We sell pool equipment to households and want our own tracked pool cleaning robot, which drives over the pool floor, scrubs it and vacuums up the dirt. We are a plastics moulder with a hand assembly line.

1. Volume: 60,000 a year. It is a middle-priced product, so cost matters at every piece.
2. Pools: floors up to 10 x 5 m, water 0.4 to 5 m deep, one cycle of 2 hours. It steers itself.
3. Cleaning: at least 15 m3/h of water drawn through the filter; hold back grit of 100 micron and larger; carry 1 kg of wet debris.
4. Supply: our poolside unit gives 24 V DC and 120 W. Its floating two-core cable is 15 m long and 11 mm across.
5. Protection: IP68 at the full depth.
6. Size without cable: at most 520 long, 440 wide and 290 mm high. Dry mass without cable: at most 7.5 kg.
7. Handling: people will haul it out full of water, by hand or by the cable. Allow 180 N for either. The full filter weighs up to 35 N as it is lifted out.
8. It should shed its water in about ten seconds as it leaves the pool.
9. The owner empties the filter without tools and without turning the robot over, and renews the worn scrubbing surface without dismantling the machine.
10. No finger may reach turning blades (ISO 13857).
11. Our tool room builds moulds with side slides, but no collapsing or unscrewing cores. The line has no gluing or welding.

**Design reasoning**

**How little holds it to the floor**

I start with grip, because it sets the drive. I aim for about 0.4 kg of weight in water, an estimate to be tested. That is only 4 N. The pump can add to it if its jet leaves upward. At 15 m3/h (4.2 l/s) through about 2,200 mm2 of outlet slots the water leaves at 1.9 m/s and pushes down with 4.2 x 1.9 = 8 N. So the robot stands on about 12 N, and with a friction of 1 neither tracks nor brush can pull harder than that.

The place of the jet matters. The axles are 355 mm apart. An outlet straight above the pump, 77 mm behind the front axle, would put 22% of the thrust on the rear. I lead the water back through a duct in the lid to a grille 265 mm behind the front axle, and the rear gets 75%, or 6 N.

**Layout**

A filter bag under the belly is the cheapest, but it means turning a wet robot over, which the brief rules out. I choose a basket that lifts out under a hinged lid. It holds about 3.3 litres: a mean section of 202 cm2 over 168.5 mm, less the inlet neck. That is 32 N of water, or about 34 N with the basket's own 0.15 kg. Filled to the brim it holds 0.2 litres more, about 36 N, and grit adds to that. This is over the 35 N allowed, so the basket must become shallower. Water enters a floor slot, rises through the basket's floor, leaves through 70 micron mesh and is drawn forward to the pump. The basket's rim lies on a ledge and its floor on a step round the intake, and suction presses them down without gaskets. A rubber flap keeps debris in when the pump stops.

Both motors and the board share one dry box in the nose. Separate sealed motors would need more housings and more cable entries.

**One motor for two tracks**

Two drive motors would steer most simply. Two of the size I use bring the total to 24 x (3.2 + 2 x 1.4) = 144 W, over the supply. Two half-size ones would fit, but they cost a second gearbox, bridge and shaft seal, and a second hole under water. I use one 42 mm gear motor: 110 rpm and 1.5 N m.

Its 16-tooth pinion runs in a 55-tooth ring gear, module 2, inside the right front wheel. The wheel turns at 32 rpm, and with the track's middle at a radius of 67.5 mm the robot does 0.23 m/s. The brush lies across the nose with a 16-tooth gear at each end, one in each wheel's ring gear, so it is also the cross shaft. It turns at 110 rpm, and its 39.4 mm radius gives a surface speed of 0.45 m/s, twice the travel rate. It therefore scrubs without a motor of its own.

Torque at the motor: 12 N at 67.5 mm is 0.8 N m at the wheels, or 0.24 N m through the gears. 12 N at the brush's radius is 0.47 N m. Together that is 0.7 N m, which leaves about half of the rated torque for bending tracks and for bearings. At the drive's limit of 1.8 A the motor gives 1.5 x 1.8 / 1.4 = 1.9 N m, and the teeth carry 119 N. Over a face of 12 mm, with a form factor near 0.3, that is 17 MPa, a quarter of acetal's yield; at the steady 0.7 N m it is 6 MPa, against some 20 MPa in fatigue.

Steering sits in the brush's left end: a face clutch with twelve saw teeth, 2 mm high. Forward, their steep faces drive the left track. In reverse they ride over each other, and a sprung pawl locks the left wheel, so the right track swings the robot round until the gyroscope says stop. The price is that it can't back up straight.

**Pump**

15 m3/h at 0.05 bar, or 0.5 m of head, at 2,800 rpm gives a specific speed near 300. That calls for an axial impeller, not a centrifugal one. Mine has three blades with a pitch of 52 mm. Its swept ring of 3,650 mm2 would pass 32 m3/h without slip, so the target is just under half of that. The water takes 5,000 Pa x 0.0042 m3/s = 21 W; the motor gives 0.2 N m at 2,800 rpm, or 59 W. It draws 24 x 3.2 = 77 W and turns the other 18 W into heat, so it stands against an aluminium flange whose far side is wet. The drive motor's heat, 16 W at rated load, has no such path; its temperature after 2 hours must be worked out.

**Keeping 5 m of water out**

At 5 m the pressure is 0.49 bar. On the box's 212 x 130 mm cover that is about 1,350 N, and it presses the joint shut. Twelve screws squeeze the O-ring and take the cable's pull, which comes in at the cover. Each shaft leaves through a twin-lip seal, 8 x 19 x 7, in a flange with its own O-ring. The cable enters by a keyed, sealed plug. A toothed clamp ahead of it takes the pull, with a slack bow between them.

**Pieces and processes**

At 60,000 a year nearly everything is injection moulded, with draft on the drawn walls and side slides where the shape needs them. Shell, lid, trims and handle are ASA for the sun; the chassis is ABS; basket and basket floor are PP, which bends at clips and clasp. Motor box and basket grip are PP with 30% glass, the box with walls of 3.2 mm. Wheels, gears and wheel bushes are acetal, wetted by the pool; brush and pinion run in bought bushes of filled PA6. Tracks, flaps and skirt are pressed in EPDM. The tracks are moulded 8 mm short and stretched on, which saves a tensioner. Thread-forming stainless screws and snaps hold it together, so no mould needs a thread and the line needs no glue.

The handle's 180 N goes through four screws into the shell and through four more into the chassis pillars. A pull straight up is the worst. The bar lies about 172 mm ahead of the front pillars, and these stand 98 mm ahead of the rear ones, so each front screw sees 180 x 270 / 98 / 2 = 250 N. Over some 10 mm of full thread that is a shear of about 2 MPa in the ABS, which stands some 20. Lifted by the handle, the robot hangs nose up and its water runs to the tail, where sixteen windows of 16 x 12 mm open behind a rubber flap.

**Assembly and service**

The pump is built onto the cover, and board and drive motor into the box. The cover's leads have spare loops, so they are plugged in with the cover lying beside the box. The closed unit goes into the chassis with play at its feet; the pinion's bush centres it before its five screws are tightened. Then follow hub and pinion, the brush with its holders, wheels, tracks and caps, the shell, duct and deck, and last basket and lid. The deck is threaded onto the cable before the plug goes in.

The owner tips the latch, opens the lid and lifts the basket out; its floor swings open to empty it. The brush's soft sleeve is a mat held by two beads in grooves. It peels off with the brush in place.

**Check against the brief**

- Volume: the processes suit it, but 60,000 in 2,000 hours is one every 2 minutes, each with 66 screws; the line is to be timed. Cost: not costed; to be priced before release.
- Floor in 2 hours: 0.23 m/s x 7,200 s x 0.265 m of brush is about 440 m2, more than eight times the pool. Even coverage is to be tested. There are no outside sensors, and a track that slips at a wall raises the motor current only a little. How it notices a wall must be worked out, or a bump sensor added.
- Depth: at 257 mm high it is covered in 0.4 m.
- Flow: to be tested on the full cable, which drops 1.6 V at 4.6 A. Grit: the mesh holds back 70 micron, but the basket's two seats lie 171 mm apart, and tolerances can leave one open by over 0.1 mm. One needs a soft lip; to be tested. Debris: met, 3.3 litres for 1 kg.
- Supply: 24 x (3.2 + 1.4) = 110 W, met at rated load. A drive limit of 2.1 A would bring the sum to 5.3 A, or 127 W. So the controller limits the drive to 120 / 24 - 3.2 = 1.8 A, which is still above its rated 1.4 A and leaves the pump its full current. That is 120 W, with nothing over for the board, tolerances or the pump's start, so it isn't shown there: the controller must limit the sum of both currents.
- IP68: to be tested. 0.49 bar is near the limit of plain lip seals at low speed, and beyond it at the pump's 2,800 rpm, so that seal must become a pressure-rated one. How far box and cover bend is to be worked out.
- Size: met, 467 x 393 x 257 mm with the tracks stretched on, against 520 x 440 x 290. Mass: met, 6.5 kg against 7.5.
- 180 N: the pillars' screws carry it; the handle's arms and screws, the shell, the clamp's grip on the cable and the motor box's feet are to be pull-tested. 35 N at the filter: not met until the basket is shallower, as it weighs about 36 N when brimful. At 35 N the grip's bar sees about 24 MPa, and its arms pry on their two screws with about 120 N each. In plain PP, on the less than 4 mm of full thread that 9.5 mm screws would have, that is too near the yield for a load that may drop on a foot. So the grip is moulded in the motor box's PP with 30% glass, and its screws are 13 mm long, with about 7 mm of full thread. To be tested, together with the clasp and clips that hold the floor.
- Draining: 180 N less the robot's own 64 N is about 12 litres of water. Through 3,070 mm2, at 0.84 m/s for a mean head of 0.1 m and a loss factor of 0.6, that takes 5 s with the flap wide open. To be tested with the flap.
- Emptying and brush change: met.
- Fingers: on the outlet side the slots are under 6 mm and more than 20 mm from the blades, met. The inlet guard is only about 10 mm away. Bars at 32 places would leave slots of over 5 mm, for which children's fingers call for 20 mm; slots of 4 mm at most need only 2 mm. So the bars stand at 48 places, less one at each leg: 5.1 mm apart at their outside and at least 1.6 mm thick, they leave 3.5 mm at most. Beside the feet of the legs it is 4.1 mm, but there the blades are more than 20 mm away. Met; to be tested with the probe, and for what it costs in flow.
- Moulds and line: met; the small beads in wheels and idlers that hold the caps strip off their moulds.

One more weak spot is my own choice: acetal wheels on acetal bushes wear faster than unlike plastics would. Load and speed are low and the bushes can be replaced, but they must change to an unlike plastic such as PBT unless a life test clears them. The PA6 bushes swell in water; whether their 0.16 mm of play survives must be worked out.

design.py (build123d, millimetres) builds the pieces and their assembly, and ends with product, the parts list, where each made piece names the folder of its shop programs. Its other words: bodies: what moves as one, the first standing still; joins: how the copies of a body hold; joints: a tree, each at 0 in the pose drawn; after: joints that move first; holds_by: the pair that keeps a setting, or hand, or load; stops: copies that meet at the end of a range; couples: gears, screws, belts and cables; followers: pushed along until they touch; rolls: how it runs on the floor; springs: their two ends; cables: drawn only; order: each copy with the way it comes from, and how far; show: about six seconds of the product at work; comes_out: pulls right out; along: threaded on before the wire is fixed; in_place: wound, tied or threaded where it sits; limbs: a latch, tab or flap that bends as part of its piece; yearly: how many are made in a year; spec: the ratings, loads, sizes and flows of such a product; turn: leaves its place by turning; drives: what moves each axis; tools: tool points with their payload. Part 1 of 3:

FILE: design.py
"""Tracked pool cleaning robot. The nose points to -y, and +x is its left side."""

import math
from functools import cache

from build123d import *


WALL, SHELL_WALL = 2.5, 3
DRAFT = 1
FINE_DRAFT = 0.6  # ribs, bores and deep walls
SIDES = (1, -1)

# Thread-forming screws: diameter, length, head diameter, head height; pilot and clearance holes
SCREW_L, SCREW_M, SCREW_S = (4.2, 16, 8, 3.5), (3.5, 13, 6.6, 2.9), (2.9, 9.5, 5.5, 2.4)
PILOT_L, PILOT_M, PILOT_S = 3.3, 2.8, 2.3
CLEAR_L, CLEAR_M, CLEAR_S = 4.6, 3.9, 3.3
BOSS_L, BOSS_M, BOSS_S = 8.6, 7.2, 6

# Running gear
AXLE_Y, AXLE_Z, WHEELBASE, IDLER_Z = 8, 72, 355, 40
IDLER_Y = AXLE_Y + WHEELBASE
WHEEL_X = 158  # inner face of wheels and idlers
TRACK_IN, TRACK_W, BAND, TREAD_H = 3.5, 34.5, 4, 2.5
TRACK_SHORT = 2  # at each end of the loop, which is stretched on; it is drawn as moulded, so far into wheel and idler
WHEEL_R, IDLER_R = AXLE_Z - BAND - TREAD_H, IDLER_Z - BAND - TREAD_H
WHEEL_COGS, IDLER_COGS, TRACK_COGS, TREADS = 40, 21, 98, 49  # cogs all at a pitch of 10.6 in the middle of the stretched band, treads at twice that
COG_H, COG_ROOT, COG_TIP, COG_W, COG_PLAY = 4, 5, 2.8, 28, 0.5
WHEEL_FLANGE, RIM_END, CAP_FACE, CAP_R, BEAD = 6.4, 35, 38.5, 64.5, 0.55
IDLER_FLANGE, SMALL_CAP_FACE, SMALL_CAP_R = 35.1, 38, 21
HUB_START, HUB_END, HUB_R, BUSH_R, RUN_PLAY = 1.3, 28.5, 17, 14, 0.15
STUB_END, STUB_R, STUB_RIB = 28.9, 11, 2.4
DISC_T = 3

# Ring gear in each front wheel; one pinion drives it, the brush gears carry the drive across
MODULE, RING_TEETH, GEAR_TEETH, BACKLASH = 2, 55, 16, 0.3
GEAR_X, GEAR_W, WEB_AT = 161.5, 12, 16.5
MESH = MODULE * (RING_TEETH - GEAR_TEETH) / 2
BRUSH_ANGLE, DRIVE_ANGLE = -32, 136  # about +x, from straight down
BRUSH_Y, BRUSH_Z = AXLE_Y + MESH * math.sin(math.radians(BRUSH_ANGLE)), AXLE_Z - MESH * math.cos(math.radians(BRUSH_ANGLE))
DRIVE_Y, DRIVE_Z = AXLE_Y + MESH * math.sin(math.radians(DRIVE_ANGLE)), AXLE_Z - MESH * math.cos(math.radians(DRIVE_ANGLE))
JOURNAL_D, BUSH_SEAT_D, BUSH_FLANGE_D, HEX_AF = 16, 18, 24, 12
BRUSH_BUSH = JOURNAL_D, BUSH_SEAT_D, BUSH_FLANGE_D, 1, 15  # bore, outside, flange, its thickness, length
PINION_BUSH, PINION_BOSS = (25, 28, 35, 1.5, 30), 2.3
DRIVE_HUB_AF, DRIVE_HUB_L, DRIVE_HUB_PLAY = 16, 15, 0.25

# Steering: a saw-tooth clutch in the left end of the brush, and a pawl in the left wheel's ring gear
CUP_FLANGE, CUP_BORE, CUP_DEPTH, SPIGOT_END = 2, 15.6, 19, 11.5
CLUTCH_TEETH, CLUTCH_TOOTH, CLUTCH_R, DOG_T, DOG_LUGS, LUG_W, LUG_H = 12, 2, (9, 15), 2.5, 4, 8, 9
CLUTCH_SPRING_D, CLUTCH_SPRING_WIRE = 15, 0.9
PAWL_X, PAWL_BOSS, PAWL_W, PAWL_T, PAWL_L, PAWL_GAP, PAWL_LEAN, PAWL_BITE, PAWL_LIFT = 161.8, 12.8, 7, 3.8, 26, 11, 45, 3.1, 12
PAWL_SPRING_D, PAWL_SPRING_WIRE, PAWL_SPRING_L, PAWL_SPRING_AT = 4.5, 0.35, 11, 13

# Brush; its soft tabs reach 0.45 past the tracks and bend on the floor, but are drawn straight
BRUSH_R, BRUSH_HALF, SLEEVE_R, FINS, FIN_TABS, FIN_ROOT, FIN_TIP = 39.4, 133, 24, 18, 19, 2.4, 1.8
FIN_SWEEP = [11, 10.5, 7.5, 3.5]  # degrees by which the outer tabs of each row trail
SLIT = 1.7  # between the tabs
TUBE_R, TUBE_WALL, TUBE_KEY, TUBE_KEY_W, TUBE_KEYS = 21.5, 2, 2, 5.6, 12
DOVETAIL = 2, 3.2, 2.6  # mouth, foot and depth of the groove in each key
SLEEVE_HALF, SEAM, SEAM_TURN = BRUSH_HALF - 0.5, 1, 4.5  # the seam lies between two rows of tabs
PLUG_R, PLUG_FLANGE, PLUG_DEPTH = 25, 7, 18
HOLDER_X, HOLDER_R, HOLDER_FOOT, HOLDER_SCREW_X, HOLDER_SCREW_Y = 141.5, 13, 3, 146, (44, 60)

# Chassis
TUB_WALL, FLOOR_Z, SIDE_X, DISC_R, PLATE_T = 2.6, 20, 157, 60, 3
TUB_FRONT, TUB_X, TUB_REAR, TUB_CORNER, TUB_STEP = -13, 145, 311, 56, (70, 78)
FLARE_Z, TUB_TOP, FLARE_X, FLARE_REAR, FLARE_CORNER, RIM_GAP = 152, 168, 163, 341, 68, 0.2
TUB_EDGE = [(-40, 84.7), (-10, 84.7), (-10, 128), (2.5, 131), (3.5, 140), (12, 145), (22, 147.4), (33, 146.4), (34, TUB_TOP)]
BULKHEAD, BULKHEAD_TOP = [(0, -29), (76, -26.5, 150), (126, -16.5, 50), (140.5, -6, 20), (147, 4), (175, 4), (175, 40)], 144
TUNNEL_R, TUNNEL_FRONT, TUNNEL_TOP, LIP_X = 43, -32, 83.5, 131
STERN = [(283, FLOOR_Z), (311.5, 64)]  # the rear wall slopes in toward the floor
ARM_TOP, ARM_NOSE, ARM_R, ARM_BOTTOM, ARM_KNEE, ARM_ROOT, ARM_TIP, ARM_ROUND = 83, 65, 30, 10, 296, (105, 270), (138, 402), 12
ARM_BLEND = [(FLOOR_Z, 13), (54, 13), (62, 11), (72, 5)]  # height and width of the hollow between arm and stern
ARM_VENTS = [(150, 110), (150, 250)]
SKID_X, SKID_Y, SKID_Z = 186, (48, 336), BAND + TREAD_H + COG_H + 0.6
RIB_PITCH, RIB_W, RIB_H, RIB_Z = 6, 2.6, 1.2, (82, 151)
COMB_PITCH, COMB_TOP = 8, 88.5
BASKET_Y, INTAKE, INTAKE_TOP, INTAKE_STEP = 200, (140, 25), 50, 3.3
DRAINS, DRAIN_PITCH, DRAIN, DRAIN_Z = 8, 20, (16, 12), (35, 52)
FLAP_W, FLAP_Z, FLAP_T, FLAP_PLUG_X, FLAP_PLUG_Z = 172, (24, 80), 2, (-66, -22, 22, 66), 73
PLUG_D = 5
SKIRT, SKIRT_BASE, SKIRT_H = (262, 84), 11, 15
PILLAR_X, PILLAR_Y, PILLAR_TOP = 114, (148, 246), 152
SPRING_X, SPRING_D, SPRING_WIRE = 82.5, 11, 0.9
PILLARS, SPRING_POSTS = [(s * PILLAR_X, y) for s in SIDES for y in PILLAR_Y], [(s * SPRING_X, BASKET_Y) for s in SIDES]
FLOAT_PLAN, FLOAT_H = [(99, 90, 3), (125.5, 90, 3), (125.5, 159.5, 3), (103.5, 159.5, 2), (103.5, 148), (99, 138)], 57.6

# Upper shell: half outlines from the middle of the nose to the middle of the tail, lowest first
SHELL_ROWS = [
    [(0, -41, 78), (60, -39, 78), (110, -33, 78), (135, -24, 78), (153, -4, 78), (167, 42, 78), (171, 130, 78), (169, 228, 78), (164, 295, 78), (138, 338, 78), (80, 352, 78), (0, 355, 78)],
    [(0, -32, 148), (60, -30, 148), (110, -23, 148), (134, -14, 148), (151, 4, 148), (163, 46, 148), (166, 130, 148), (164, 226, 148), (157, 290, 148), (132, 329, 148), (77, 342, 148), (0, 345, 148)],
    [(0, -16, 194), (60, -14, 194), (106, -7, 194), (126, 3, 194), (141, 22, 194), (153, 58, 194), (157, 134, 196), (153, 222, 198), (144, 283, 196), (119, 319, 194), (71, 332, 194), (0, 335, 194)],
    [(0, -1, 214), (60, 0, 214), (103, 5, 214), (121, 14, 214), (133, 34, 215), (144, 67, 218), (147, 137, 222), (142, 217, 225), (132, 277, 222), (110, 311, 217), (66, 325, 214), (0, 328, 214)],
    [(0, 18, 226), (60, 18, 226), (100, 20, 226), (115, 25, 227), (124, 46, 231), (128, 80, 235), (129, 140, 241), (129, 212, 244), (123, 271, 239), (103, 305, 233), (63, 320, 229), (0, 323, 228)],
    [(0, 58, 268), (48, 58, 268), (76, 60, 268), (86, 64, 268), (92, 76, 268), (95, 100, 268), (101, 146, 268), (108, 206, 268), (104, 258, 268), (84, 288, 268), (52, 301, 268), (0, 305, 268)],
]
SKIN_SECTIONS = 10
ROOF = [(-70, 196), (5, 220), (45, 231), (79, 235), (150, 241.5), (205, 243.5), (250, 241), (290, 234), (325, 226), (380, 211)]
HEM = [(-70, 90), (-25, 90, 6), (-14, 122, 30), (12, 151, 34), (178, 120, 60), (290, 157, 60), (380, 160)]
SCOOP_ROWS = [(148, -36, 79), (156, -16, 80), (170, 1, 81), (194, 16, 83), (240, 27, 86)]  # height, back, half width
SCOOP_CORNER = 22
TRAY_Z, NOTCH_X, SEAT_X, SEAT_Y, SEAT_Z = 217, 102, 79, 35, 199
TRIM_T, TRIM_GAP = 2, 0.15
TRIM_REAR = [(22, 130), (26, 150), (59, 216, 6), (196, 233, 3), (210, 250)]
TRIM_FRONT = [(110, 80), (114, 150), (119, 195), (123, 224), (126, 236), (127.5, 260)]
TRIM_TABS, TRIM_PEG, TAB, BARB = [(30, 168), (130, 232)], (42, 204), (7, 1.8), 0.7

# Handle
HANDLE_LOW = [(62, -41, 24), (101.4, 3, 2), (101.4, 34.4, 4), (79.6, 34.4, 6), (79.6, 16, 6), (56, -9, 12)]
HANDLE_HIGH = [(58, -20, 24), (100.8, 22, 2), (100.8, 33.8, 4), (80.2, 33.8, 6), (80.2, 16, 6), (56, -9.6, 12)]
HANDLE_TOP = [(-50, 236), (22, 225), (50, 226)]
HANDLE_SCREWS, HANDLE_SLOT_X = [(88, 9), (90.5, 24.5)], 37

# Deck
DECK_Z, DECK_FRONT, DECK_REAR, DECK_SCREWS = 222, 22, 124.5, [(s * 106, 100) for s in SIDES]
CABLE_AT, CABLE_D, GROMMET_R, GROMMET_HOLE = (77, 58), 11, 17.5, 27
HUMP, HUMP_Z, PAD = (57, 36, 86), 226.5, [(58, 122, 5), (58, 100, 8), (72, 84, 8), (116, 84, 4), (116, 122, 4)]
DUCT_X, DUCT_FRONT, DUCT_REAR, DUCT_Z, COAMING_Z = 46, 88, 301, 224.5, 220.8

# Lid
CROWN = [(60, 243), (100, 249), (150, 255), (200, 257), (250, 255), (290, 250.5), (330, 243)]
CROWN_DROP, LID_X, LID_FRONT, LID_REAR, LID_SKIRT_Z, LID_GAP = 10.5, 123.5, 80, 313, 229, 0.9
LID_CORNER = [(123.5, 240, 200), (111, 306, 44)]
HINGE_Y, HINGE_Z, HINGE_X, HINGE_D, CLIP_W, HINGE_GRIP, CLIP_GRIP = 303, 234, 60, 5, 3.6, 0.4, 0.3
CHEEK_W, LID_STOP_Y, LID_OPEN, LATCH_OPEN = 3, 296.2, 104, 19
GRILLE, GRILLE_TAPER, GRILLE_Y, GRILLE_SLOTS, GRILLE_SEAT = (80, 47), 3.6, 273, 6, 243
TICKS, TICK_PITCH = 7, 19.5
PLATE_X, PLATE_Y, PLATE_RIM, PLATE_SCREW_X, PLATE_SCREW_Y = 109, (125.5, 274), 230.5, 65, (163, 232)
PLATE_NOTCH, PLATE_SINK, DOME_VENT_Y = 129.5, 3, 200
LATCH_Y, LATCH_Z, LATCH_NOTCH, LATCH_PIN_X, LATCH_PIN_D = 79, 231.5, 85.5, 50, 4
LATCH_HALF, LATCH_BAR = 63.5, [(63, 6, 239.4), (66, 2.5, 240.6), (81.5, 0, 244.6)]  # y, taper and top of the bar
HOOK_X, HOOK_W, CATCH_Y, CATCH_Z = 31, 12, 76, 224
LATCH_STOP_Y, LATCH_STOP_Z = (70.5, 73.5), LATCH_Z + 2.8
LATCH_SPRING_Z, LATCH_SPRING_D, LATCH_SPRING_WIRE, LATCH_SPRING_Y = 236.8, 4.5, 0.45, (76, DUCT_FRONT - 0.15)

# Basket
BASKET_RIM, BASKET_TOP, RIM_Z = (210, 136), 221.8, 213
BASKET_HIGH, BASKET_LOW, BASKET_BOTTOM, BASKET_CHAMFER = (204, 130), (176, 102), 44.5, 15
BAR_W, BAR_Z, SILL_Z, MESH_T, MESH_LAP = 5, 140, 55, 0.5, 2
GRIP_X, GRIP_Z, GRIP_REACH, GRIP_PAD, NUB_Y = 53, 217.3, 26, (12, 1), 40
DOOR_HINGE_X, DOOR_HINGE_OUT, DOOR_HEEL, DOOR_PIN_D, CLASP_W, CLASP_BARB, CLASP_OPEN = 45, 6, 8, 4, 12, 1.6, 11
INLET_TOP, VALVE, VALVE_T, VALVE_PEG_X = 72, (146, 34), 1.5, (-50, 0, 50)

# Sealed motor unit
BOX_X, BOX_Y, BOX_Z, BOX_WALL, BOX_CORNER = (-112, 100), (-7, 123), (36, 140), 3.2, 9
BOX_SLOPE, BOX_LIP, COVER_T, CORD, CORD_AT = 29.5, 6.5, 4, 3, 2
SHELF_X, SHELF_Z = 40, 102
COVER_SCREW_X, RIGHT_SCREW_Y, LEFT_SCREW_Y, COVER_SCREW_OUT = (-90, -34, 22, 78), (1, 77), (36, 80), 9.5
BOX_FEET, SHELF_FOOT, FOOT_HOLE = [(x, y) for x in (-88, 26) for y in (80, 110)], (77, 46), 5.4
BARREL_X, BARREL_BORE, FLANGE_T, FLANGE_PCD, FLANGE_ANGLES = -122, 50, 4, 67, (-60, 30, 130)
SEAL_LEAD, LEAD_ANGLE = 2.6, 20  # every bore and shaft that a seal is pushed into or over starts with this bevel
SHAFT_D, SHAFT_FLAT, SEAL_OD, SEAL_W = 8, 7, 19, 7
GEARMOTOR_D, GEARMOTOR_L, GEARMOTOR_SHAFT, GEARMOTOR_PCD, GEARMOTOR_BOSS = 42, 108, 29, 35, (25, 2.5)
PUMP_Y, PUMP_D, PUMP_L, PUMP_FACE, PUMP_PCD, PUMP_EAR = 85, 63, 75, 128, 76, 3
PUMP_BOSS, PUMP_COLLAR, PUMP_SHOULDER, PUMP_THROAT = (22, 3), (56, 3), 7.6, 15
IMPELLER_R, IMPELLER_Z, IMPELLER_H, IMPELLER_HUB, BLADES, BLADE_PITCH = 35, 172, 20, 8, 3, 52
SHROUD_Z, SHROUD_R, LEG_PCD, LEG_Z = (168, 196), 36, 90, (156, 188)
GUARD_BARS, GUARD_VANES, GUARD_PITCH, GUARD_H = 48, 9, 7.2, 15
BOARD, BOARD_AT, BOARD_HOLES, BOARD_T = (70, 52), (-71, 90, 47), (62, 44), 1.6
BOARD_PLUGS = {"supply": (-19, 19), "drive": (0, 19), "pump": (19, 19)}
PLUG_PITCH, HEADER_BASE, HEADER_H = 3.96, 3.2, 10.9  # JST VH
SOCKET_D, SOCKET_ON, PLUG_Z, PLUG_TAIL = 20, (-74, 92), 25, 32
CLAMP_AT, CLAMP_SPAN, CLAMP_W, CLAMP_T, CLAMP_BITE = (12, 21, 157), 22, 14, 3, 0.8
BAG, BAG_AT = (40, 40, 12), (70, 98)

ACROSS = Plane.YZ  # sketches of (y, z), drawn out along x
ALONG = Plane.XZ  # sketches of (x, z), drawn out along -y
BASE = (Align.CENTER, Align.CENTER, Align.MIN)


def lean(height, angle=DRAFT):
    return abs(height) * math.tan(math.radians(angle))


def polar(r, angle):
    return r * math.cos(math.radians(angle)), r * math.sin(math.radians(angle))


def outline(corners, inset=0.0):
    """A closed outline through corners (u, v) or (u, v, radius), moved in by inset."""
    spots = [Vector(c[0], c[1]) for c in corners]
    turn = math.copysign(1, sum(a.cross(b).Z for a, b in zip(spots, spots[1:] + spots[:1])))
    ends = []
    for k, corner in enumerate(corners):
        come, go = (spots[k] - spots[k - 1]).normalized(), (spots[(k + 1) % len(spots)] - spots[k]).normalized()
        left, bend = Vector(-come.Y - go.Y, come.X + go.X), math.copysign(1, come.cross(go).Z)
        at = spots[k] + left * (turn * inset / (1 + come.dot(go)))
        if len(corner) < 3 or not corner[2]:
            ends.append((at,))
            continue
        r, half = max(corner[2] - inset * turn * bend, 0.3), math.acos(come.dot(go)) / 2
        ends.append((at - come * r * math.tan(half), at + (go - come).normalized() * r * (1 / math.cos(half) - 1), at + go * r * math.tan(half)))
    edges = []
    for here, there in zip(ends, ends[1:] + ends[:1]):
        edges += [Edge.make_three_point_arc(*here)] if len(here) == 3 else []
        edges.append(Edge.make_line(here[-1], there[0]))
    return Wire(edges)


def oblong(w, h, r=0, at=(0, 0)):
    return [(at[0] + a * w / 2, at[1] + b * h / 2, r) for a, b in ((1, -1), (1, 1), (-1, 1), (-1, -1))]


def spanning(u0, u1, v0, v1, r=0):
    return oblong(abs(u1 - u0), abs(v1 - v0), r, ((u0 + u1) / 2, (v0 + v1) / 2))


def both_sides(half):
    return [*half, *[(-c[0], *c[1:]) for c in reversed(half) if c[0]]]


def stack(levels, plane=Plane.XY):
    """Straight walls between outlines, each (height, wire)."""
    return Solid.make_loft([wire.moved(plane.offset(h).location) for h, wire in levels], ruled=True)


def prism(corners, start, end, draft=0.0, inset=0.0, plane=Plane.XY):
    """An outline drawn out from start to end; it narrows on the way by draft."""
    if not draft:
        return Solid.extrude(Face(outline(corners, inset)).moved(plane.offset(start).location), plane.z_dir * (end - start))
    return stack([(start, outline(corners, inset)), (end, outline(corners, inset + lean(end - start, draft)))], plane)


def peg(at, d, start, end, draft=FINE_DRAFT, plane=Plane.XY):
    """A boss or core pin of diameter d at start, which narrows toward end."""
    foot = Plane(plane.from_local_coords((*at, start)), x_dir=plane.x_dir, z_dir=plane.z_dir * math.copysign(1, end - start))
    return Solid.make_cone(d / 2, d / 2 - lean(end - start, draft), abs(end - start), foot) if draft else Solid.make_cylinder(d / 2, abs(end - start), foot)


def turned(profile, at=(0, 0), plane=Plane.XY):
    """A profile of (radius, height) revolved about the plane's normal."""
    return Solid.revolve(Face(outline(profile)).moved(ALONG.location), 360, Axis.Z).moved(plane.location * Pos(*at))


def under(curve, drop=0.0, smooth=False):
    """All that lies below a side line of (y, z)."""
    if not smooth:
        return prism([*[(c[0], c[1] - drop, *c[2:]) for c in curve], (curve[-1][0], -100), (curve[0][0], -100)], -300, 300, plane=ACROSS)
    line = [(-300, y, z - drop) for y, z in curve]
    foot = [line[-1], (-300, curve[-1][0], -100), (-300, curve[0][0], -100), line[0]]
    return Solid.extrude(Face(Wire([Edge.make_spline([Vector(p) for p in line]), *map(Edge.make_line, foot, foot[1:])])), (600, 0, 0))


def blade(side, x0, x1, root, tip):
    """A side outline of (y, z) that lies between x0 and x1 at height root, and thins toward height tip."""
    return prism(side, x0 - 1, x1 + 1, plane=ACROSS) & prism(spanning(x0, x1, -400, 400), root, tip, FINE_DRAFT)


def pair(*solids):
    """Each solid and its mirror image on the robot's other side."""
    return [s for solid in solids for s in (solid, solid.mirror(ACROSS))]


def axle(side, x, y, z, angle=0):
    """The place of a round piece whose axis points out of one side; its own x points down, turned by angle about +x."""
    down, back = polar(1, angle)
    return Plane((side * x, y, z), x_dir=(0, back, -down), z_dir=(side, 0, 0)).location


def clip_jaw(at, d, toward, start, end, grip=CLIP_GRIP):
    """The room in a clip that snaps over a pin of diameter d: its bore, its throat and its lead-in."""
    throat, way = d / 2 - grip, Vector(*toward)
    mouth = [Vector(*at) + way * a + Vector(-way.Y, way.X) * b for b, a in both_sides([(throat, 0), (throat, 0.35 * d), (d / 2 + 0.8, 1.3 * d)])]
    return [peg(at, d + 0.3, start, end, 0, ACROSS), prism([(p.X, p.Y) for p in mouth], start, end, plane=ACROSS)]


# ---------------------------------------------------------------- upper shell, trims, handle, deck


@cache
def skin(depth=0.0):
    """The smooth body that shell and trims are cut from, depth under the shell's outside."""
    def running(points):
        return [sum((b - a).length for a, b in zip(points[:k], points[1:])) for k in range(len(points))]

    rows = [[Vector(p) for p in both_sides(row)] for row in SHELL_ROWS]
    around, upward = running([*rows[2], rows[2][0]]), running([row[6] for row in rows])
    ribs = [Edge.make_spline(list(rib), parameters=upward) for rib in zip(*rows)]
    rows = [[Vector(rib.geom_adaptor().Value(upward[-1] * k / SKIN_SECTIONS)) for rib in ribs] for k in range(SKIN_SECTIONS + 1)]
    if depth:
        outside = max(skin().faces(), key=lambda f: f.area)
        rows = [[p - outside.normal_at(p) * depth for p in row] for row in rows]
        for k, way in ((0, 1), (-1, -1)):
            rows[k] = [Vector(p.X, p.Y, SHELL_ROWS[k][0][2] - way * depth) for p in rows[k]]
    return Solid.make_loft([Wire([Edge.make_spline(row, periodic=True, parameters=around)]) for row in rows])


def scoop(depth=0.0):
    """The hand's room under the handle."""
    return Solid.make_loft([outline(spanning(-half, half, -110, back, SCOOP_CORNER), -depth * (0.6 + 0.1 * k)).moved(Pos(0, 0, z - depth * (0.9 - 0.2 * k))) for k, (z, back, half) in enumerate(SCOOP_ROWS)])


def lid_plan(front):
    return [(LID_X, front), *LID_CORNER, (0, LID_REAR + 1, 600)]


def basket_well():
    """The sunk seat of the basket's rim; in front it leaves room for the grip's screws."""
    half, reach = BASKET_RIM[0] / 2 + 0.8, BASKET_RIM[1] / 2 + 0.8
    return both_sides([(half, BASKET_Y - reach - GRIP_PAD[1] - SCREW_S[3], 22), (half, BASKET_Y + reach, 22)])


def tray(depth=0.0):
    """The hollow in the shell's top that takes lid and deck, and the seats of handle and basket."""
    sides = [(NOTCH_X - LID_GAP, -60), (NOTCH_X - LID_GAP, LID_FRONT), (LID_X, LID_FRONT), LID_CORNER[0], (LID_CORNER[1][0], LID_CORNER[1][1] + 3, LID_CORNER[1][2]), (0, LID_REAR + 6.5, 600)]
    return [prism(both_sides(sides), TRAY_Z - depth, 275, -DRAFT, -LID_GAP + 0.1 - depth), prism(both_sides(HANDLE_LOW), SEAT_Z - depth, TRAY_Z + 3, -FINE_DRAFT, -0.25 - depth),
            prism(basket_well(), RIM_Z - depth, TRAY_Z + 3, -DRAFT, -depth * 0.8)]


def shell_body(depth=0.0):
    return (skin(depth) & under(ROOF, depth, True)).cut(scoop(depth)).cut(*tray(depth))


def skin_x(depth, y, z):
    return max(p.X for p, _ in skin(depth).find_intersection_points(Axis((0, y, z), (1, 0, 0))))


def tab_windows():
    """A tall window for each hook of a trim, which goes in high and drops, and a close one for the peg that then keeps it down."""
    holes = [((y, z + BARB / 2), TAB[1] + BARB + 0.2) for y, z in TRIM_TABS] + [(TRIM_PEG, TAB[1] + 0.2)]
    return [prism(oblong(TAB[0] + 0.6, high, at=at), skin_x(SHELL_WALL, *at) - 2.5, 200, -DRAFT, plane=ACROSS) for at, high in holes]


def shell_openings():
    """One under the deck, and one for the basket, whose rim lies on the ledge all round it."""
    return [prism(spanning(-96, 96, 42, DECK_REAR - 2.5, 6), TRAY_Z - 4, TRAY_Z + 1), prism(basket_corners(RIM_Z, -0.5), RIM_Z - 4, RIM_Z + 1).moved(Pos(0, BASKET_Y))]


def hinge_window():
    """The opening under the left hinge, through which the mould reaches its underside."""
    half = CLIP_W / 2 + CHEEK_W + 0.6
    return spanning(HINGE_X - half, HINGE_X + half, LID_STOP_Y, HINGE_Y + 4.2)


def make_shell():
    cheek = [(LID_STOP_Y - 11, TRAY_Z - 1), (LID_STOP_Y - 0.2, TRAY_Z - 1), (LID_STOP_Y, HINGE_Z - 2.9), (HINGE_Y + 3.1, HINGE_Z - 2.9, 2.6), (HINGE_Y + 3, HINGE_Z + 3.6, 3), (LID_STOP_Y - 6, HINGE_Z + 3.6, 4)]
    with BuildPart() as shell:
        add(shell_body())
        add(shell_body(SHELL_WALL), mode=Mode.SUBTRACT)
        add(under(HEM), mode=Mode.SUBTRACT)
        add(shell_openings(), mode=Mode.SUBTRACT)
        # four wells reach down to the pillars of the chassis
        add([peg(at, 15.6, TRAY_Z - 1, PILLAR_TOP) for at in PILLARS] + [peg(at, BOSS_M, TRAY_Z - 1, TRAY_Z - 11) for at in DECK_SCREWS])
        add([peg(at, 11.2, TRAY_Z + 1, PILLAR_TOP + WALL) for at in PILLARS], mode=Mode.SUBTRACT)
        add([peg(at, CLEAR_L, PILLAR_TOP - 1, PILLAR_TOP + 4, 0) for at in PILLARS] + [peg(at, PILOT_M, TRAY_Z + 1, TRAY_Z - 12, 0) for at in DECK_SCREWS], mode=Mode.SUBTRACT)
        add([peg((s * x, y), CLEAR_L, SEAT_Z - 4, SEAT_Z + 1, 0) for s in SIDES for x, y in HANDLE_SCREWS], mode=Mode.SUBTRACT)
        # hinge pins, each between two cheeks that stop the open lid
        add(pair(prism(hinge_window(), TRAY_Z - 4, TRAY_Z + 1)), mode=Mode.SUBTRACT)
        for way in SIDES:
            face = HINGE_X + way * (CLIP_W / 2 + 0.3)
            add(pair(blade(cheek, *sorted((face - way * 0.15, face + way * CHEEK_W)), TRAY_Z - 2, HINGE_Z + 5)))
        add(pair(peg((HINGE_Y, HINGE_Z), HINGE_D, HINGE_X - CLIP_W / 2 - 1.5, HINGE_X + CLIP_W / 2 + 1.5, 0, ACROSS)))
        add(pair(*tab_windows()), mode=Mode.SUBTRACT)
    return shell.part


def tab_catch(y, z):
    """How far out the barb of a trim's tab bears on the inside of the shell."""
    return min(skin_x(SHELL_WALL, y + s * TAB[0] / 2, z - TAB[1] / 2 - drop) for s in SIDES for drop in (0, BARB)) - 0.05


@cache
def make_left_trim():
    with BuildPart() as trim:
        add(skin(-TRIM_GAP - TRIM_T) & prism([*TRIM_FRONT, (200, 260), (200, 80)], -260, 80, plane=ALONG))
        add(prism([*TRIM_REAR, (-70, 250), (-70, 80), (22, 80)], 90, 210, plane=ACROSS), mode=Mode.INTERSECT)
        add(under(ROOF, -1, True), mode=Mode.INTERSECT)
        add(under(HEM), mode=Mode.SUBTRACT)
        add(skin(-TRIM_GAP), mode=Mode.SUBTRACT)
        for y, z in TRIM_TABS:
            catch, low, high = tab_catch(y, z), z - TAB[1] / 2, z + TAB[1] / 2
            hook = [(190, high + 1), (catch - 3, high + 1), (catch - 3, low + 0.6), (catch - 0.6, low - BARB), (catch, low - BARB), (catch, low), (190, low)]
            taper = prism(spanning(y - TAB[0] / 2, y + TAB[0] / 2, low - 2, high), catch - 4, 190, -FINE_DRAFT, plane=ACROSS)
            add(prism(hook, -y - TAB[0], -y + TAB[0], plane=ALONG) & taper & skin(-TRIM_GAP - TRIM_T / 2))
        add(prism(oblong(*TAB, at=TRIM_PEG), skin_x(SHELL_WALL, *TRIM_PEG) - 1, 190, -FINE_DRAFT, plane=ACROSS) & skin(-TRIM_GAP - TRIM_T / 2))
    return trim.part


def make_right_trim():
    with BuildPart() as trim:
        add(make_left_trim().mirror(ACROSS))
    return trim.part


def handle_body(depth=0.0):
    low, high = outline(both_sides(HANDLE_LOW), depth * 1.1), outline(both_sides(HANDLE_HIGH), depth * 1.1)
    return stack([(SEAT_Z - depth / 10, low), (234, high)]) & under([HANDLE_TOP[0], (*HANDLE_TOP[1], 40), HANDLE_TOP[2]], depth)


def make_handle():
    screws = [(s * x, y) for s in SIDES for x, y in HANDLE_SCREWS]
    with BuildPart() as handle:
        add(handle_body())
        fillet([e for e in handle.edges() if e.bounding_box().min.Z > 220 and not (e.geom_type == GeomType.LINE and abs(e.center().X) > 60 and e.bounding_box().size.Y < 0.01 and e.center().Y < 30)], 1.8)
        add(handle_body(WALL), mode=Mode.SUBTRACT)
        bosses = [peg(at, BOSS_L - 0.8, SEAT_Z, 235, -FINE_DRAFT) for at in screws]
        ribs = [prism(oblong(1.3, 60, at=(x, -20)), SEAT_Z + 4, 235, -0.55) for x in (-50, -25, 0, 25, 50)]
        add([solid & handle_body(WALL / 2) for solid in bosses + ribs])
        add([peg(at, PILOT_L + 0.2, SEAT_Z - 1, 235, 0.55) & handle_body(WALL - 0.3) for at in screws], mode=Mode.SUBTRACT)
        add([prism(oblong(9, 3, 1, (s * HANDLE_SLOT_X, -17.5)), 226, 240, -DRAFT) for s in SIDES], mode=Mode.SUBTRACT)  # air vents
    return handle.part


def deck_plan():
    return both_sides([(SEAT_X - 8, DECK_FRONT, 10), (SEAT_X - 0.5, SEAT_Y + 0.8, 3), (NOTCH_X - 0.7, SEAT_Y + 0.8, 3), (NOTCH_X - 0.7, LID_FRONT + 1, 1), (LID_X - 4, LID_FRONT + 1, 4), (LID_X - 4, DECK_REAR, 5)])


def deck_rises(depth=0.0):
    """The hump over the pump, in which the latch catches, and a pad on each side of the outlet."""
    half, front, rear = HUMP
    hump = prism(spanning(-half, half, front, rear, 12), DECK_Z - 1 - depth, HUMP_Z - depth, 40, depth / 2)
    return [hump, *pair(prism(PAD, DECK_Z - 1 - depth, HUMP_Z - 1 - depth, 20, depth * 0.7))]


def pump_duct_plan():
    return both_sides([(DUCT_X, -SHROUD_R - 6, 26), (DUCT_X, DECK_REAR - 3 - PUMP_Y, 3)])


def hook_window():
    return spanning(HOOK_X - HOOK_W / 2 - 0.6, HOOK_X + HOOK_W / 2 + 0.6, CATCH_Y - 10.5, CATCH_Y)


def barb_room():
    """The room under the catch, which the mould reaches from below."""
    return spanning(HOOK_X - HOOK_W / 2 - 0.5, HOOK_X + HOOK_W / 2 + 0.5, CATCH_Y - 0.2, CATCH_Y + 2.4)


def make_deck():
    under_side = DECK_Z - WALL
    with BuildPart() as deck:
        add(prism(deck_plan(), TRAY_Z, DECK_Z, 4))
        fillet(deck.edges().group_by(Axis.Z)[-1], 1)
        add(deck_rises())
        add([prism(deck_plan(), TRAY_Z - 1, under_side, 4, 2.2), *deck_rises(WALL)], mode=Mode.SUBTRACT)
        add([peg(at, 11.6, HUMP_Z - 2, TRAY_Z, 2) for at in DECK_SCREWS])
        # a rib that shuts on the pump duct
        rib = prism(pump_duct_plan(), under_side, HUMP_Z, -DRAFT) - prism(pump_duct_plan(), under_side - 1, HUMP_Z + 1, DRAFT, 1.6)
        add(rib.moved(Pos(0, PUMP_Y)) & deck_rises(WALL / 2)[0])
        # coaming round the pump's outlet, on which the lid's duct shuts
        add(prism(spanning(-DUCT_X, DUCT_X, DUCT_FRONT, PLATE_NOTCH - 0.4, 1), COAMING_Z, DUCT_Z))
        add(prism(spanning(-DUCT_X + WALL, DUCT_X - WALL, DUCT_FRONT + WALL, DECK_REAR - 4, 1), DECK_Z - 4, DUCT_Z + 1, -DRAFT), mode=Mode.SUBTRACT)
        # the hooks of the latch catch under the rear edges of two pockets, whose floors shut them off from the pump's outlet
        add(pair(prism(spanning(HOOK_X - HOOK_W / 2 - 2.5, HOOK_X + HOOK_W / 2 + 2.5, CATCH_Y - 12.5, CATCH_Y + 4.4), CATCH_Z + 1, TRAY_Z + 0.5, DRAFT)))
        add(pair(prism(hook_window(), under_side, HUMP_Z + 1, -DRAFT), prism(barb_room(), CATCH_Z, TRAY_Z, -DRAFT)), mode=Mode.SUBTRACT)
        add([peg(at, 7.2, DECK_Z, HUMP_Z, -2) for at in DECK_SCREWS], mode=Mode.SUBTRACT)
        add([peg(at, CLEAR_M, TRAY_Z - 1, DECK_Z + 1, 0) for at in DECK_SCREWS] + [peg(CABLE_AT, GROMMET_HOLE, DECK_Z - 4, DECK_Z + 1, 0)], mode=Mode.SUBTRACT)
    return deck.part


def make_grommet():
    neck, bore = GROMMET_HOLE / 2, CABLE_D / 2
    with BuildPart() as grommet:
        add(turned([(bore, 0.5), (bore, 3.2), (GROMMET_R - 1, 2.2, 1), (GROMMET_R, 0), (neck, 0), (neck, -WALL), (neck + 0.8, -WALL), (neck - 1, -WALL - 2.5), (neck - 2.5, -WALL - 2.5), (neck - 2.6, 0)]))
        add(prism(spanning(-0.6, 0.6, 0, GROMMET_R + 1), -8, 5), mode=Mode.SUBTRACT)  # slit, by which it goes onto the cable
    return grommet.part


# ---------------------------------------------------------------- lid and latch


def crown(depth=0.0):
    """All that lies under the lid's top face."""
    half, sag = 140, CROWN_DROP * (140 / LID_X) ** 2
    sections = []
    for y, z in CROWN:
        foot = [(half, y, z - depth - sag), (half, y, 200), (-half, y, 200), (-half, y, z - depth - sag)]
        sections.append(Wire([Edge.make_three_point_arc(foot[-1], (0, y, z - depth), foot[0]), *map(Edge.make_line, foot, foot[1:])]))
    return Solid.make_loft(sections)


def grille_half(y):
    return GRILLE[0] / 2 + (GRILLE_Y - y) * math.tan(math.radians(GRILLE_TAPER))


def grille_plan():
    return both_sides([(grille_half(y), y, 7) for y in (GRILLE_Y - GRILLE[1] / 2, GRILLE_Y + GRILLE[1] / 2)])


GRILLE_TOP = [(230, 258.6), (320, 250)]


def make_lid():
    screws = [(s * PLATE_SCREW_X, y) for s in SIDES for y in PLATE_SCREW_Y]
    duct = spanning(-DUCT_X, DUCT_X, DUCT_FRONT, DUCT_REAR, 3)
    inside = crown(WALL / 2) & prism(both_sides(lid_plan(LID_FRONT - 20)), DUCT_Z - 1, 262, 5, 0.6)
    with BuildPart() as lid:
        add(prism(both_sides(lid_plan(LID_FRONT)), LID_SKIRT_Z, 262, 5) & crown())
        add(prism(both_sides(lid_plan(LID_FRONT - 10)), LID_SKIRT_Z - 1, 261, 5, 2.1) & crown(WALL), mode=Mode.SUBTRACT)
        add(prism(spanning(-LATCH_HALF - 0.7, LATCH_HALF + 0.7, 60, LATCH_NOTCH, 2), 230, 260, -DRAFT), mode=Mode.SUBTRACT)  # notch for the latch
        # duct from the pump's outlet back to the grille, and bosses for the inner plate
        vent = prism(oblong(2 * DUCT_X + 4, 1.8, at=(0, DOME_VENT_Y)), DUCT_Z - 1, 260, FINE_DRAFT)  # lets the air out from beside the duct
        add((prism(duct, DUCT_Z, 262, -FINE_DRAFT) - prism(duct, DUCT_Z - 1, 263, FINE_DRAFT, 1.4) - vent) & inside)
        add([peg(at, BOSS_M - 0.6, DUCT_Z + PLATE_SINK, 262, -FINE_DRAFT) & inside for at in screws])
        add([peg(at, PILOT_M + 0.15, DUCT_Z - 1, 260, 0.55) & crown(WALL - 0.3) for at in screws], mode=Mode.SUBTRACT)
        # raised frame round the grille
        add((prism(grille_plan(), 245, 260, 35, -9.6) & under(GRILLE_TOP)) - crown(WALL / 2))
        add(prism(grille_plan(), GRILLE_SEAT, 260, -DRAFT, -2) & crown(WALL / 4))
        add(prism(grille_plan(), GRILLE_SEAT - 1, 262, DRAFT, -0.3), mode=Mode.SUBTRACT)
        add([prism(oblong(9, 2.6, 1, (s * 23, 236)), 250, 260, -DRAFT) for s in SIDES], mode=Mode.SUBTRACT)  # air vents
        add([prism(oblong(0.9, 13, at=((k - TICKS // 2) * TICK_PITCH, 94)), 240, 255) - crown(0.5) for k in range(TICKS)], mode=Mode.SUBTRACT)  # grip grooves
        # clips for the hinge pins, and two lugs with the pins of the latch, which rests on their noses
        add(pair(prism(spanning(HINGE_X - CLIP_W / 2, HINGE_X + CLIP_W / 2, HINGE_Y - 4.7, LID_REAR), LID_SKIRT_Z + 0.5, 260, -FINE_DRAFT, 0.1) & inside))
        add(pair(*clip_jaw((HINGE_Y, HINGE_Z), HINGE_D, (0, -1), HINGE_X - CLIP_W / 2 - 0.3, HINGE_X + CLIP_W / 2 + 0.3, HINGE_GRIP)), mode=Mode.SUBTRACT)
        add(pair(prism(oblong(CLIP_W + 0.6, 1.8, at=(HINGE_X, HINGE_Y)), HINGE_Z, 260, FINE_DRAFT) & crown(WALL)), mode=Mode.SUBTRACT)  # a slit lets each clip spring
        lug = [(LATCH_STOP_Y[0] - 1, LATCH_Z - 1, 1), (LATCH_Y - 2.8, LATCH_Z - 3), (95, LATCH_Z - 3), (99, 250), (LATCH_NOTCH + 0.7, 250), (LATCH_NOTCH - 0.7, LATCH_STOP_Z), (LATCH_STOP_Y[0] - 0.9, LATCH_STOP_Z, 0.6)]
        add(pair(blade(lug, LATCH_PIN_X - 0.2, LATCH_PIN_X + 2.8, 251, LATCH_Z - 4) & inside, peg((LATCH_Y, LATCH_Z), LATCH_PIN_D, LATCH_PIN_X + 1, LATCH_PIN_X - 4, 0, ACROSS)))
        add([rib & inside for rib in pair(prism(spanning(LATCH_SPRING_D / 2 + 0.2, LATCH_SPRING_D / 2 + 1.6, LATCH_NOTCH + 0.3, DUCT_FRONT + 1), LATCH_SPRING_Z - 4, 250, -FINE_DRAFT))])  # seat of the latch spring
    return lid.part


def make_grille():
    pitch = (GRILLE[1] - 4) / GRILLE_SLOTS
    slots = [GRILLE_Y + (k - (GRILLE_SLOTS - 1) / 2) * pitch for k in range(GRILLE_SLOTS)]
    with BuildPart() as grille:
        add(prism(grille_plan(), GRILLE_SEAT, 262, DRAFT) & under(GRILLE_TOP))
        add(prism(grille_plan(), GRILLE_SEAT - 2, GRILLE_SEAT, inset=-2))
        add(prism(grille_plan(), GRILLE_SEAT - 3, 261, DRAFT, 2) & under(GRILLE_TOP, 5), mode=Mode.SUBTRACT)
        add([prism(oblong(2 * grille_half(y) - 7, pitch - 2, 2.2, (0, y)), GRILLE_SEAT, 262, DRAFT, -0.1) for y in slots], mode=Mode.SUBTRACT)
        add(pair(prism(oblong(2.4, 26), GRILLE_SEAT - 1, DUCT_Z, DRAFT).moved(Pos(GRILLE[0] / 2, GRILLE_Y) * Rot(Z=GRILLE_TAPER))))  # legs that stand on the inner plate
    return grille.part


def plate_plan():
    return both_sides([(PLATE_X, PLATE_Y[0], 22), (PLATE_X, PLATE_Y[1], 22), (DUCT_X + 4, PLATE_Y[1], 3), (DUCT_X + 4, DUCT_REAR, 5)])


def duct_floor():
    """Where the plate has no rim, so that the lid's duct stands on it."""
    return prism(spanning(-DUCT_X - 6, DUCT_X + 6, DUCT_FRONT, LID_REAR + 20), DUCT_Z, PLATE_RIM + 2, -3)


def make_lid_plate():
    screws = [(s * PLATE_SCREW_X, y) for s in SIDES for y in PLATE_SCREW_Y]
    with BuildPart() as plate:
        add(prism(plate_plan(), DECK_Z, PLATE_RIM, -3))
        add([prism(plate_plan(), DUCT_Z, PLATE_RIM + 1, -3, 2), duct_floor()], mode=Mode.SUBTRACT)
        add(prism(spanning(-DUCT_X - 0.5, DUCT_X + 0.5, DECK_REAR - 2, PLATE_NOTCH, 1), DECK_Z - 1, DUCT_Z + 1, DRAFT), mode=Mode.SUBTRACT)  # notch for the pump's outlet
        add([peg(at, 12.6, DUCT_Z - 1, DUCT_Z + PLATE_SINK, 2) for at in screws])
        add([peg(at, 8.8, DECK_Z - 1, DECK_Z + PLATE_SINK, 2) for at in screws], mode=Mode.SUBTRACT)
        with Locations([(*at, DUCT_Z + PLATE_SINK) for at in screws]):
            Hole(CLEAR_M / 2)
    return plate.part


def make_latch():
    def bar(y, taper, z):
        half = LATCH_HALF - taper
        return outline([*both_sides([(half, z - 5, 1.2), (half, z - 1.2, 1.2), (0, z, 300)]), (0, z - 3.9, 300)]).moved(ALONG.offset(-y).location)

    hook = [(72.2, 239.5), (72.5, CATCH_Z - 4), (75, CATCH_Z - 4), (CATCH_Y + 2, CATCH_Z - 1.3), (CATCH_Y + 2, CATCH_Z - 0.7), (CATCH_Y - 0.2, CATCH_Z - 0.1), (CATCH_Y - 0.2, 239.5)]
    arm = [(LATCH_Y - 6.5, 239.5), (LATCH_Y - 3.6, LATCH_Z - 4, 2), (LATCH_Y + 2.2, LATCH_Z - 4), (LATCH_Y + 2.4, 241.5)]
    seat = spanning(-5, 5, LATCH_SPRING_Y[0] - 2.5, LATCH_SPRING_Y[0])
    with BuildPart() as latch:
        add(Solid.make_loft([bar(*section) for section in LATCH_BAR], ruled=True))
        add(pair(blade(hook, HOOK_X - HOOK_W / 2, HOOK_X + HOOK_W / 2, 240, CATCH_Z - 5), blade(arm, LATCH_PIN_X - 3.3, LATCH_PIN_X - 0.3, 242, LATCH_Z - 5)))
        add(prism(spanning(-LATCH_PIN_X + 1, LATCH_PIN_X - 1, 72.6, 74.4), 239.5, LATCH_SPRING_Z - 1.3, DRAFT))  # rib under the bar
        add(pair(prism(spanning(LATCH_PIN_X - 2, LATCH_PIN_X + 2.6, *LATCH_STOP_Y), 239.5, LATCH_STOP_Z, DRAFT)))  # feet on which the spring sets it down
        add(pair(*clip_jaw((LATCH_Y, LATCH_Z), LATCH_PIN_D, (1, 0), LATCH_PIN_X - 4, LATCH_PIN_X)), mode=Mode.SUBTRACT)
        add([prism(seat, 241, LATCH_SPRING_Z - 3.5, FINE_DRAFT), peg((0, LATCH_SPRING_Z), 3, 0.5 - LATCH_SPRING_Y[0], -LATCH_SPRING_Y[0] - 5, 3, ALONG)])  # seat of the spring
    return latch.part


# ---------------------------------------------------------------- chassis


def tub_plan(z):
    """The tub's outside at height z: flat wheel plates in front, walls that open upward behind them."""
    out, flare = lean(z - FLOOR_Z, FINE_DRAFT), z > FLARE_Z
    x, rear, corner = (FLARE_X, FLARE_REAR, FLARE_CORNER) if flare else (TUB_X + out, TUB_REAR + out, TUB_CORNER + out)
    return both_sides([(max(x, SIDE_X), TUB_FRONT), (max(x, SIDE_X), TUB_STEP[0] + out), (x, TUB_STEP[1] + out), (x, rear, corner)])


def tub_room_plan(z, depth):
    plate = SIDE_X - (PLATE_T - lean(1, FINE_DRAFT) * (z - TUNNEL_TOP)) * depth / TUB_WALL
    front = TUB_FRONT + depth + lean(1, FINE_DRAFT) * (TUB_EDGE[0][1] - z) * depth / TUB_WALL
    (_, _), (_, knee), (x, step), (_, rear, corner) = tub_plan(z)[:4]
    if z > FLARE_Z:
        depth, plate = depth * 1.4, x - depth
    return both_sides([(plate, front), (plate, knee - depth * 0.55), (x - depth, step - depth * 0.55), (x - depth, rear - depth, corner - depth)])


def tunnel(depth=0.0):
    """The room of the brush, open downward and forward."""
    r = TUNNEL_R + depth
    return [(-90, -10), (BRUSH_Y + r + 1, -10), (BRUSH_Y + r, BRUSH_Z + r, r - 0.8), (-90, BRUSH_Z + r + 0.01)]


def stern_y(z, depth=0.0):
    """Where the sloping foot of the rear wall lies at height z, depth under its outside."""
    (y0, z0), (y1, z1) = STERN
    return y0 + (z - z0) * (y1 - y0) / (z1 - z0) - depth * math.dist(*STERN) / (z1 - z0)


def behind_stern(depth=0.0):
    return prism([(stern_y(0, depth), 0), (400, 0), (400, 80), (stern_y(80, depth), 80)], -200, 200, plane=ACROSS)


def tub_body(foot=FLOOR_Z, inset=0.0):
    return stack([(z, outline(tub_plan(z), inset)) for z in (foot, FLARE_Z, TUB_TOP + 0.5)]) - behind_stern(inset)


def under_floor():
    return prism(spanning(-160, 160, 50, STERN[0][0]), FLOOR_Z, 0, -2) & prism(tub_plan(FLOOR_Z), -1, FLOOR_Z + 1, inset=-0.02)

def bulkhead():
    """The tub's front wall, which stands on the brush tunnel and shuts against the shell."""
    plan = both_sides(BULKHEAD)
    wall = prism(plan, BULKHEAD_TOP, 72, -FINE_DRAFT) - prism(plan, BULKHEAD_TOP + 1, 71, FINE_DRAFT, 1.7)
    return (wall & prism(spanning(1 - SIDE_X, SIDE_X - 1, -50, 20), 60, 150)) - prism(tunnel(1), -200, 200, plane=ACROSS)


def wheel_plate(outside):
    """The section in (x, z) of the left wheel's plate; its inner face has draft both ways."""
    return [(outside, 0), (outside, 140), *[(SIDE_X - PLATE_T + lean(z - TUNNEL_TOP, FINE_DRAFT), z) for z in (140, TUNNEL_TOP, 0)]]


def tub_room(depth=TUB_WALL):
    levels = [(z, outline(tub_room_plan(z, depth))) for z in (FLOOR_Z + depth, FLARE_Z, TUB_TOP + 0.5)]
    return stack(levels) - prism(tunnel(depth), -200, 200, plane=ACROSS) - behind_stern(depth)


def arm_body(depth=0.0):
    """The side member on the left, which runs back to the idler; it is hollow from below, and its inner edge is rounded."""
    end, pull = IDLER_Y + ARM_R, lean(1, FINE_DRAFT)
    foot = [(50, 2), (end + 0.4, 2)] if depth else [(50, ARM_BOTTOM), (end - 22, ARM_BOTTOM), (end, ARM_BOTTOM + 8, 18)]
    side = outline([*foot, (end, ARM_NOSE, ARM_R), (ARM_KNEE, ARM_TOP, 80), (50, ARM_TOP)], depth)
    outer = SIDE_X - (depth * 0.9 if depth else 0.02)
    arm = Solid.extrude(Face(side).moved(ACROSS.offset(40).location), (120, 0, -lean(120))).moved(Pos(0, 0, lean(110)))
    arm = arm.split(Plane((outer, 0, ARM_BOTTOM), z_dir=(-1, 0, -pull if depth else 0)))
    inward = Vector(ARM_TIP[1] - ARM_ROOT[1], ARM_ROOT[0] - ARM_TIP[0]).normalized()
    arm = arm.split(Plane((*ARM_ROOT, ARM_BOTTOM), z_dir=inward - Vector(0, 0, pull)).offset(depth * 1.1))
    flank = min(arm.faces(), key=lambda face: face.normal_at().dot(inward))
    arm = arm.fillet(ARM_ROUND - depth, [edge for edge in flank.edges() if edge.geom_type != GeomType.LINE and edge.center().Z > IDLER_Z])
    return arm.split(Plane((0, TUB_STEP[0] - 1, 0), z_dir=(0, 1, 0)))


def arm_blend():
    """The hollow curve from the left arm's inner flank into the stern."""
    def stern(x, z):
        r = TUB_CORNER + lean(z - FLOOR_Z, FINE_DRAFT)
        return Vector(x, min(stern_y(z), TUB_REAR - TUB_CORNER + math.sqrt(r * r - (x - TUB_X + TUB_CORNER) ** 2)) - 0.1)

    def flank(y, z):
        return Vector(ARM_ROOT[0] + (y - ARM_ROOT[1]) * (ARM_TIP[0] - ARM_ROOT[0]) / (ARM_TIP[1] - ARM_ROOT[1]) + lean(z - ARM_BOTTOM, FINE_DRAFT) + 0.1, y)

    sections = []
    for z, wide in ARM_BLEND:
        corner = stern(flank(min(stern_y(z), stern_y(ARM_BLEND[1][0])), z).X, z)
        ends, back = (stern(corner.X - wide, z), flank(corner.Y + wide, z)), corner + Vector(1.5, -1.5)
        sections.append((z, Wire([Edge.make_three_point_arc(ends[0], corner + (ends[0] + ends[1] - corner * 2) * 0.29, ends[1]), Edge.make_line(ends[1], back), Edge.make_line(back, ends[0])])))
    return stack(sections).split(Plane((0, STERN[0][0] - 3, FLOOR_Z), z_dir=(0, -lean(1, 10), 1)))


def skid():
    """The ledge on the left arm that holds the track's lower run on the floor; its ends are bevelled for the cogs."""
    (front, rear), top = SKID_Y, SKID_Z + 3
    side = [(front, top), (front, SKID_Z + 1.5), (front + 6, SKID_Z), (rear - 6, SKID_Z), (rear, SKID_Z + 1.5), (rear, top)]
    return prism(side, SIDE_X - 1, SKID_X, 0.55, plane=ACROSS)


def stub(y, z):
    """A ribbed axle stub on the left, with the pilot hole of its screw left out."""
    end = WHEEL_X + STUB_END
    ribs = [prism(oblong(w, h, at=(y, z)), SIDE_X - 1, end, 0.55, -0.3, ACROSS) for w, h in ((2 * STUB_R - 0.6, STUB_RIB - 0.6), (STUB_RIB - 0.6, 2 * STUB_R - 0.6))]
    return [peg((y, z), BOSS_L, SIDE_X - 1, end, FINE_DRAFT, ACROSS), *ribs]


def rear_ribs():
    """Upright ribs round the tail; each stands out along the slide that forms it."""
    ribs, mid_x, mid_y = [], TUB_X - TUB_CORNER, TUB_REAR - TUB_CORNER
    quarter = math.pi / 2 * TUB_CORNER
    for k in range(round((mid_x + quarter + 36) / RIB_PITCH)):
        run = (k + 0.5) * RIB_PITCH
        angle = min(max(run - mid_x, 0) / TUB_CORNER, math.pi / 2)
        centre, out = Vector(min(run, mid_x), mid_y - max(run - mid_x - quarter, 0)), Vector(math.sin(angle), math.cos(angle))
        along, way = Vector(out.Y, -out.X), Vector(0, 1) if angle < math.pi / 4 else Vector(1, 0)
        levels = []
        for z in RIB_Z:
            foot, rise = centre + out * (TUB_CORNER + lean(z - FLOOR_Z, FINE_DRAFT)), way / way.dot(out)
            corners = [foot + along * (s * w / 2) + rise * h for s, w, h in ((1, RIB_W + 0.3, -0.6), (1, RIB_W - 0.3, RIB_H), (-1, RIB_W - 0.3, RIB_H), (-1, RIB_W + 0.3, -0.6))]
            levels.append((z, outline([(p.X, p.Y) for p in corners])))
        ribs.append(stack(levels))
    return pair(*ribs)


def drain_windows():
    spots = [((k - (DRAINS - 1) / 2) * DRAIN_PITCH, z) for k in range(DRAINS) for z in DRAIN_Z]
    windows = [prism(oblong(*DRAIN, 2, at), 4 - stern_y(at[1] - DRAIN[1] / 2), -330, -DRAFT, plane=ALONG) for at in spots]
    return windows + [peg((x, FLAP_PLUG_Z), PLUG_D, 4 - TUB_REAR, -330, 0, ALONG) for x in FLAP_PLUG_X]


def skirt_plugs():
    return [(x, BASKET_Y + s * (SKIRT[1] - SKIRT_BASE - 2) / 2) for x in (-96, -32, 32, 96) for s in SIDES]


def holder_slot(play=0.0):
    return [(BRUSH_Y - HOLDER_R - 0.6 - play, 5), (BRUSH_Y + HOLDER_R + 0.6 + play, 5), *[(BRUSH_Y + s * (HOLDER_R + play), BRUSH_Z + HOLDER_R + play, HOLDER_R - 0.5 + play) for s in SIDES]]


def chimney(depth=0.0):
    """The intake's stack, depth under its outside; the basket's floor lies on its step."""
    plan, step = oblong(*INTAKE, 3, (0, BASKET_Y)), BASKET_BOTTOM - WALL - depth
    return [prism(plan, FLOOR_Z - depth / 2, step, DRAFT, depth - 2.7 - INTAKE_STEP), prism(plan, step - 1, INTAKE_TOP + depth / 2, DRAFT, depth - 2.5)]


def pillar_vents():
    return [prism(oblong(5, 2, at=(x + math.copysign(7.3, x), y)), PILLAR_TOP - 4, PILLAR_TOP + 1, -DRAFT) for x, y in PILLARS]


def pawl_seat():
    """The pawl's stub, and a lug with a pocket for its spring; both lie in the pawl's own frame."""
    wall, middle, r = SIDE_X - PAWL_X, PAWL_W / 2, PAWL_SPRING_D / 2 + 0.3
    foot = PAWL_T / 2 + PAWL_SPRING_L
    lug = prism(spanning(PAWL_SPRING_AT - r - 2, PAWL_SPRING_AT + r + 2, foot - 2.5, foot + 2.4), wall - 1, PAWL_W + 1, FINE_DRAFT)
    pocket = prism(spanning(PAWL_SPRING_AT - r, PAWL_SPRING_AT + r, foot - 4, foot), middle - r, PAWL_W + 2, -FINE_DRAFT)
    stub = [peg((0, 0), 10.4, wall - 1, -0.15), peg((0, 0), BOSS_M, -1, PAWL_W + 0.15)]
    return [*stub, lug - pocket]
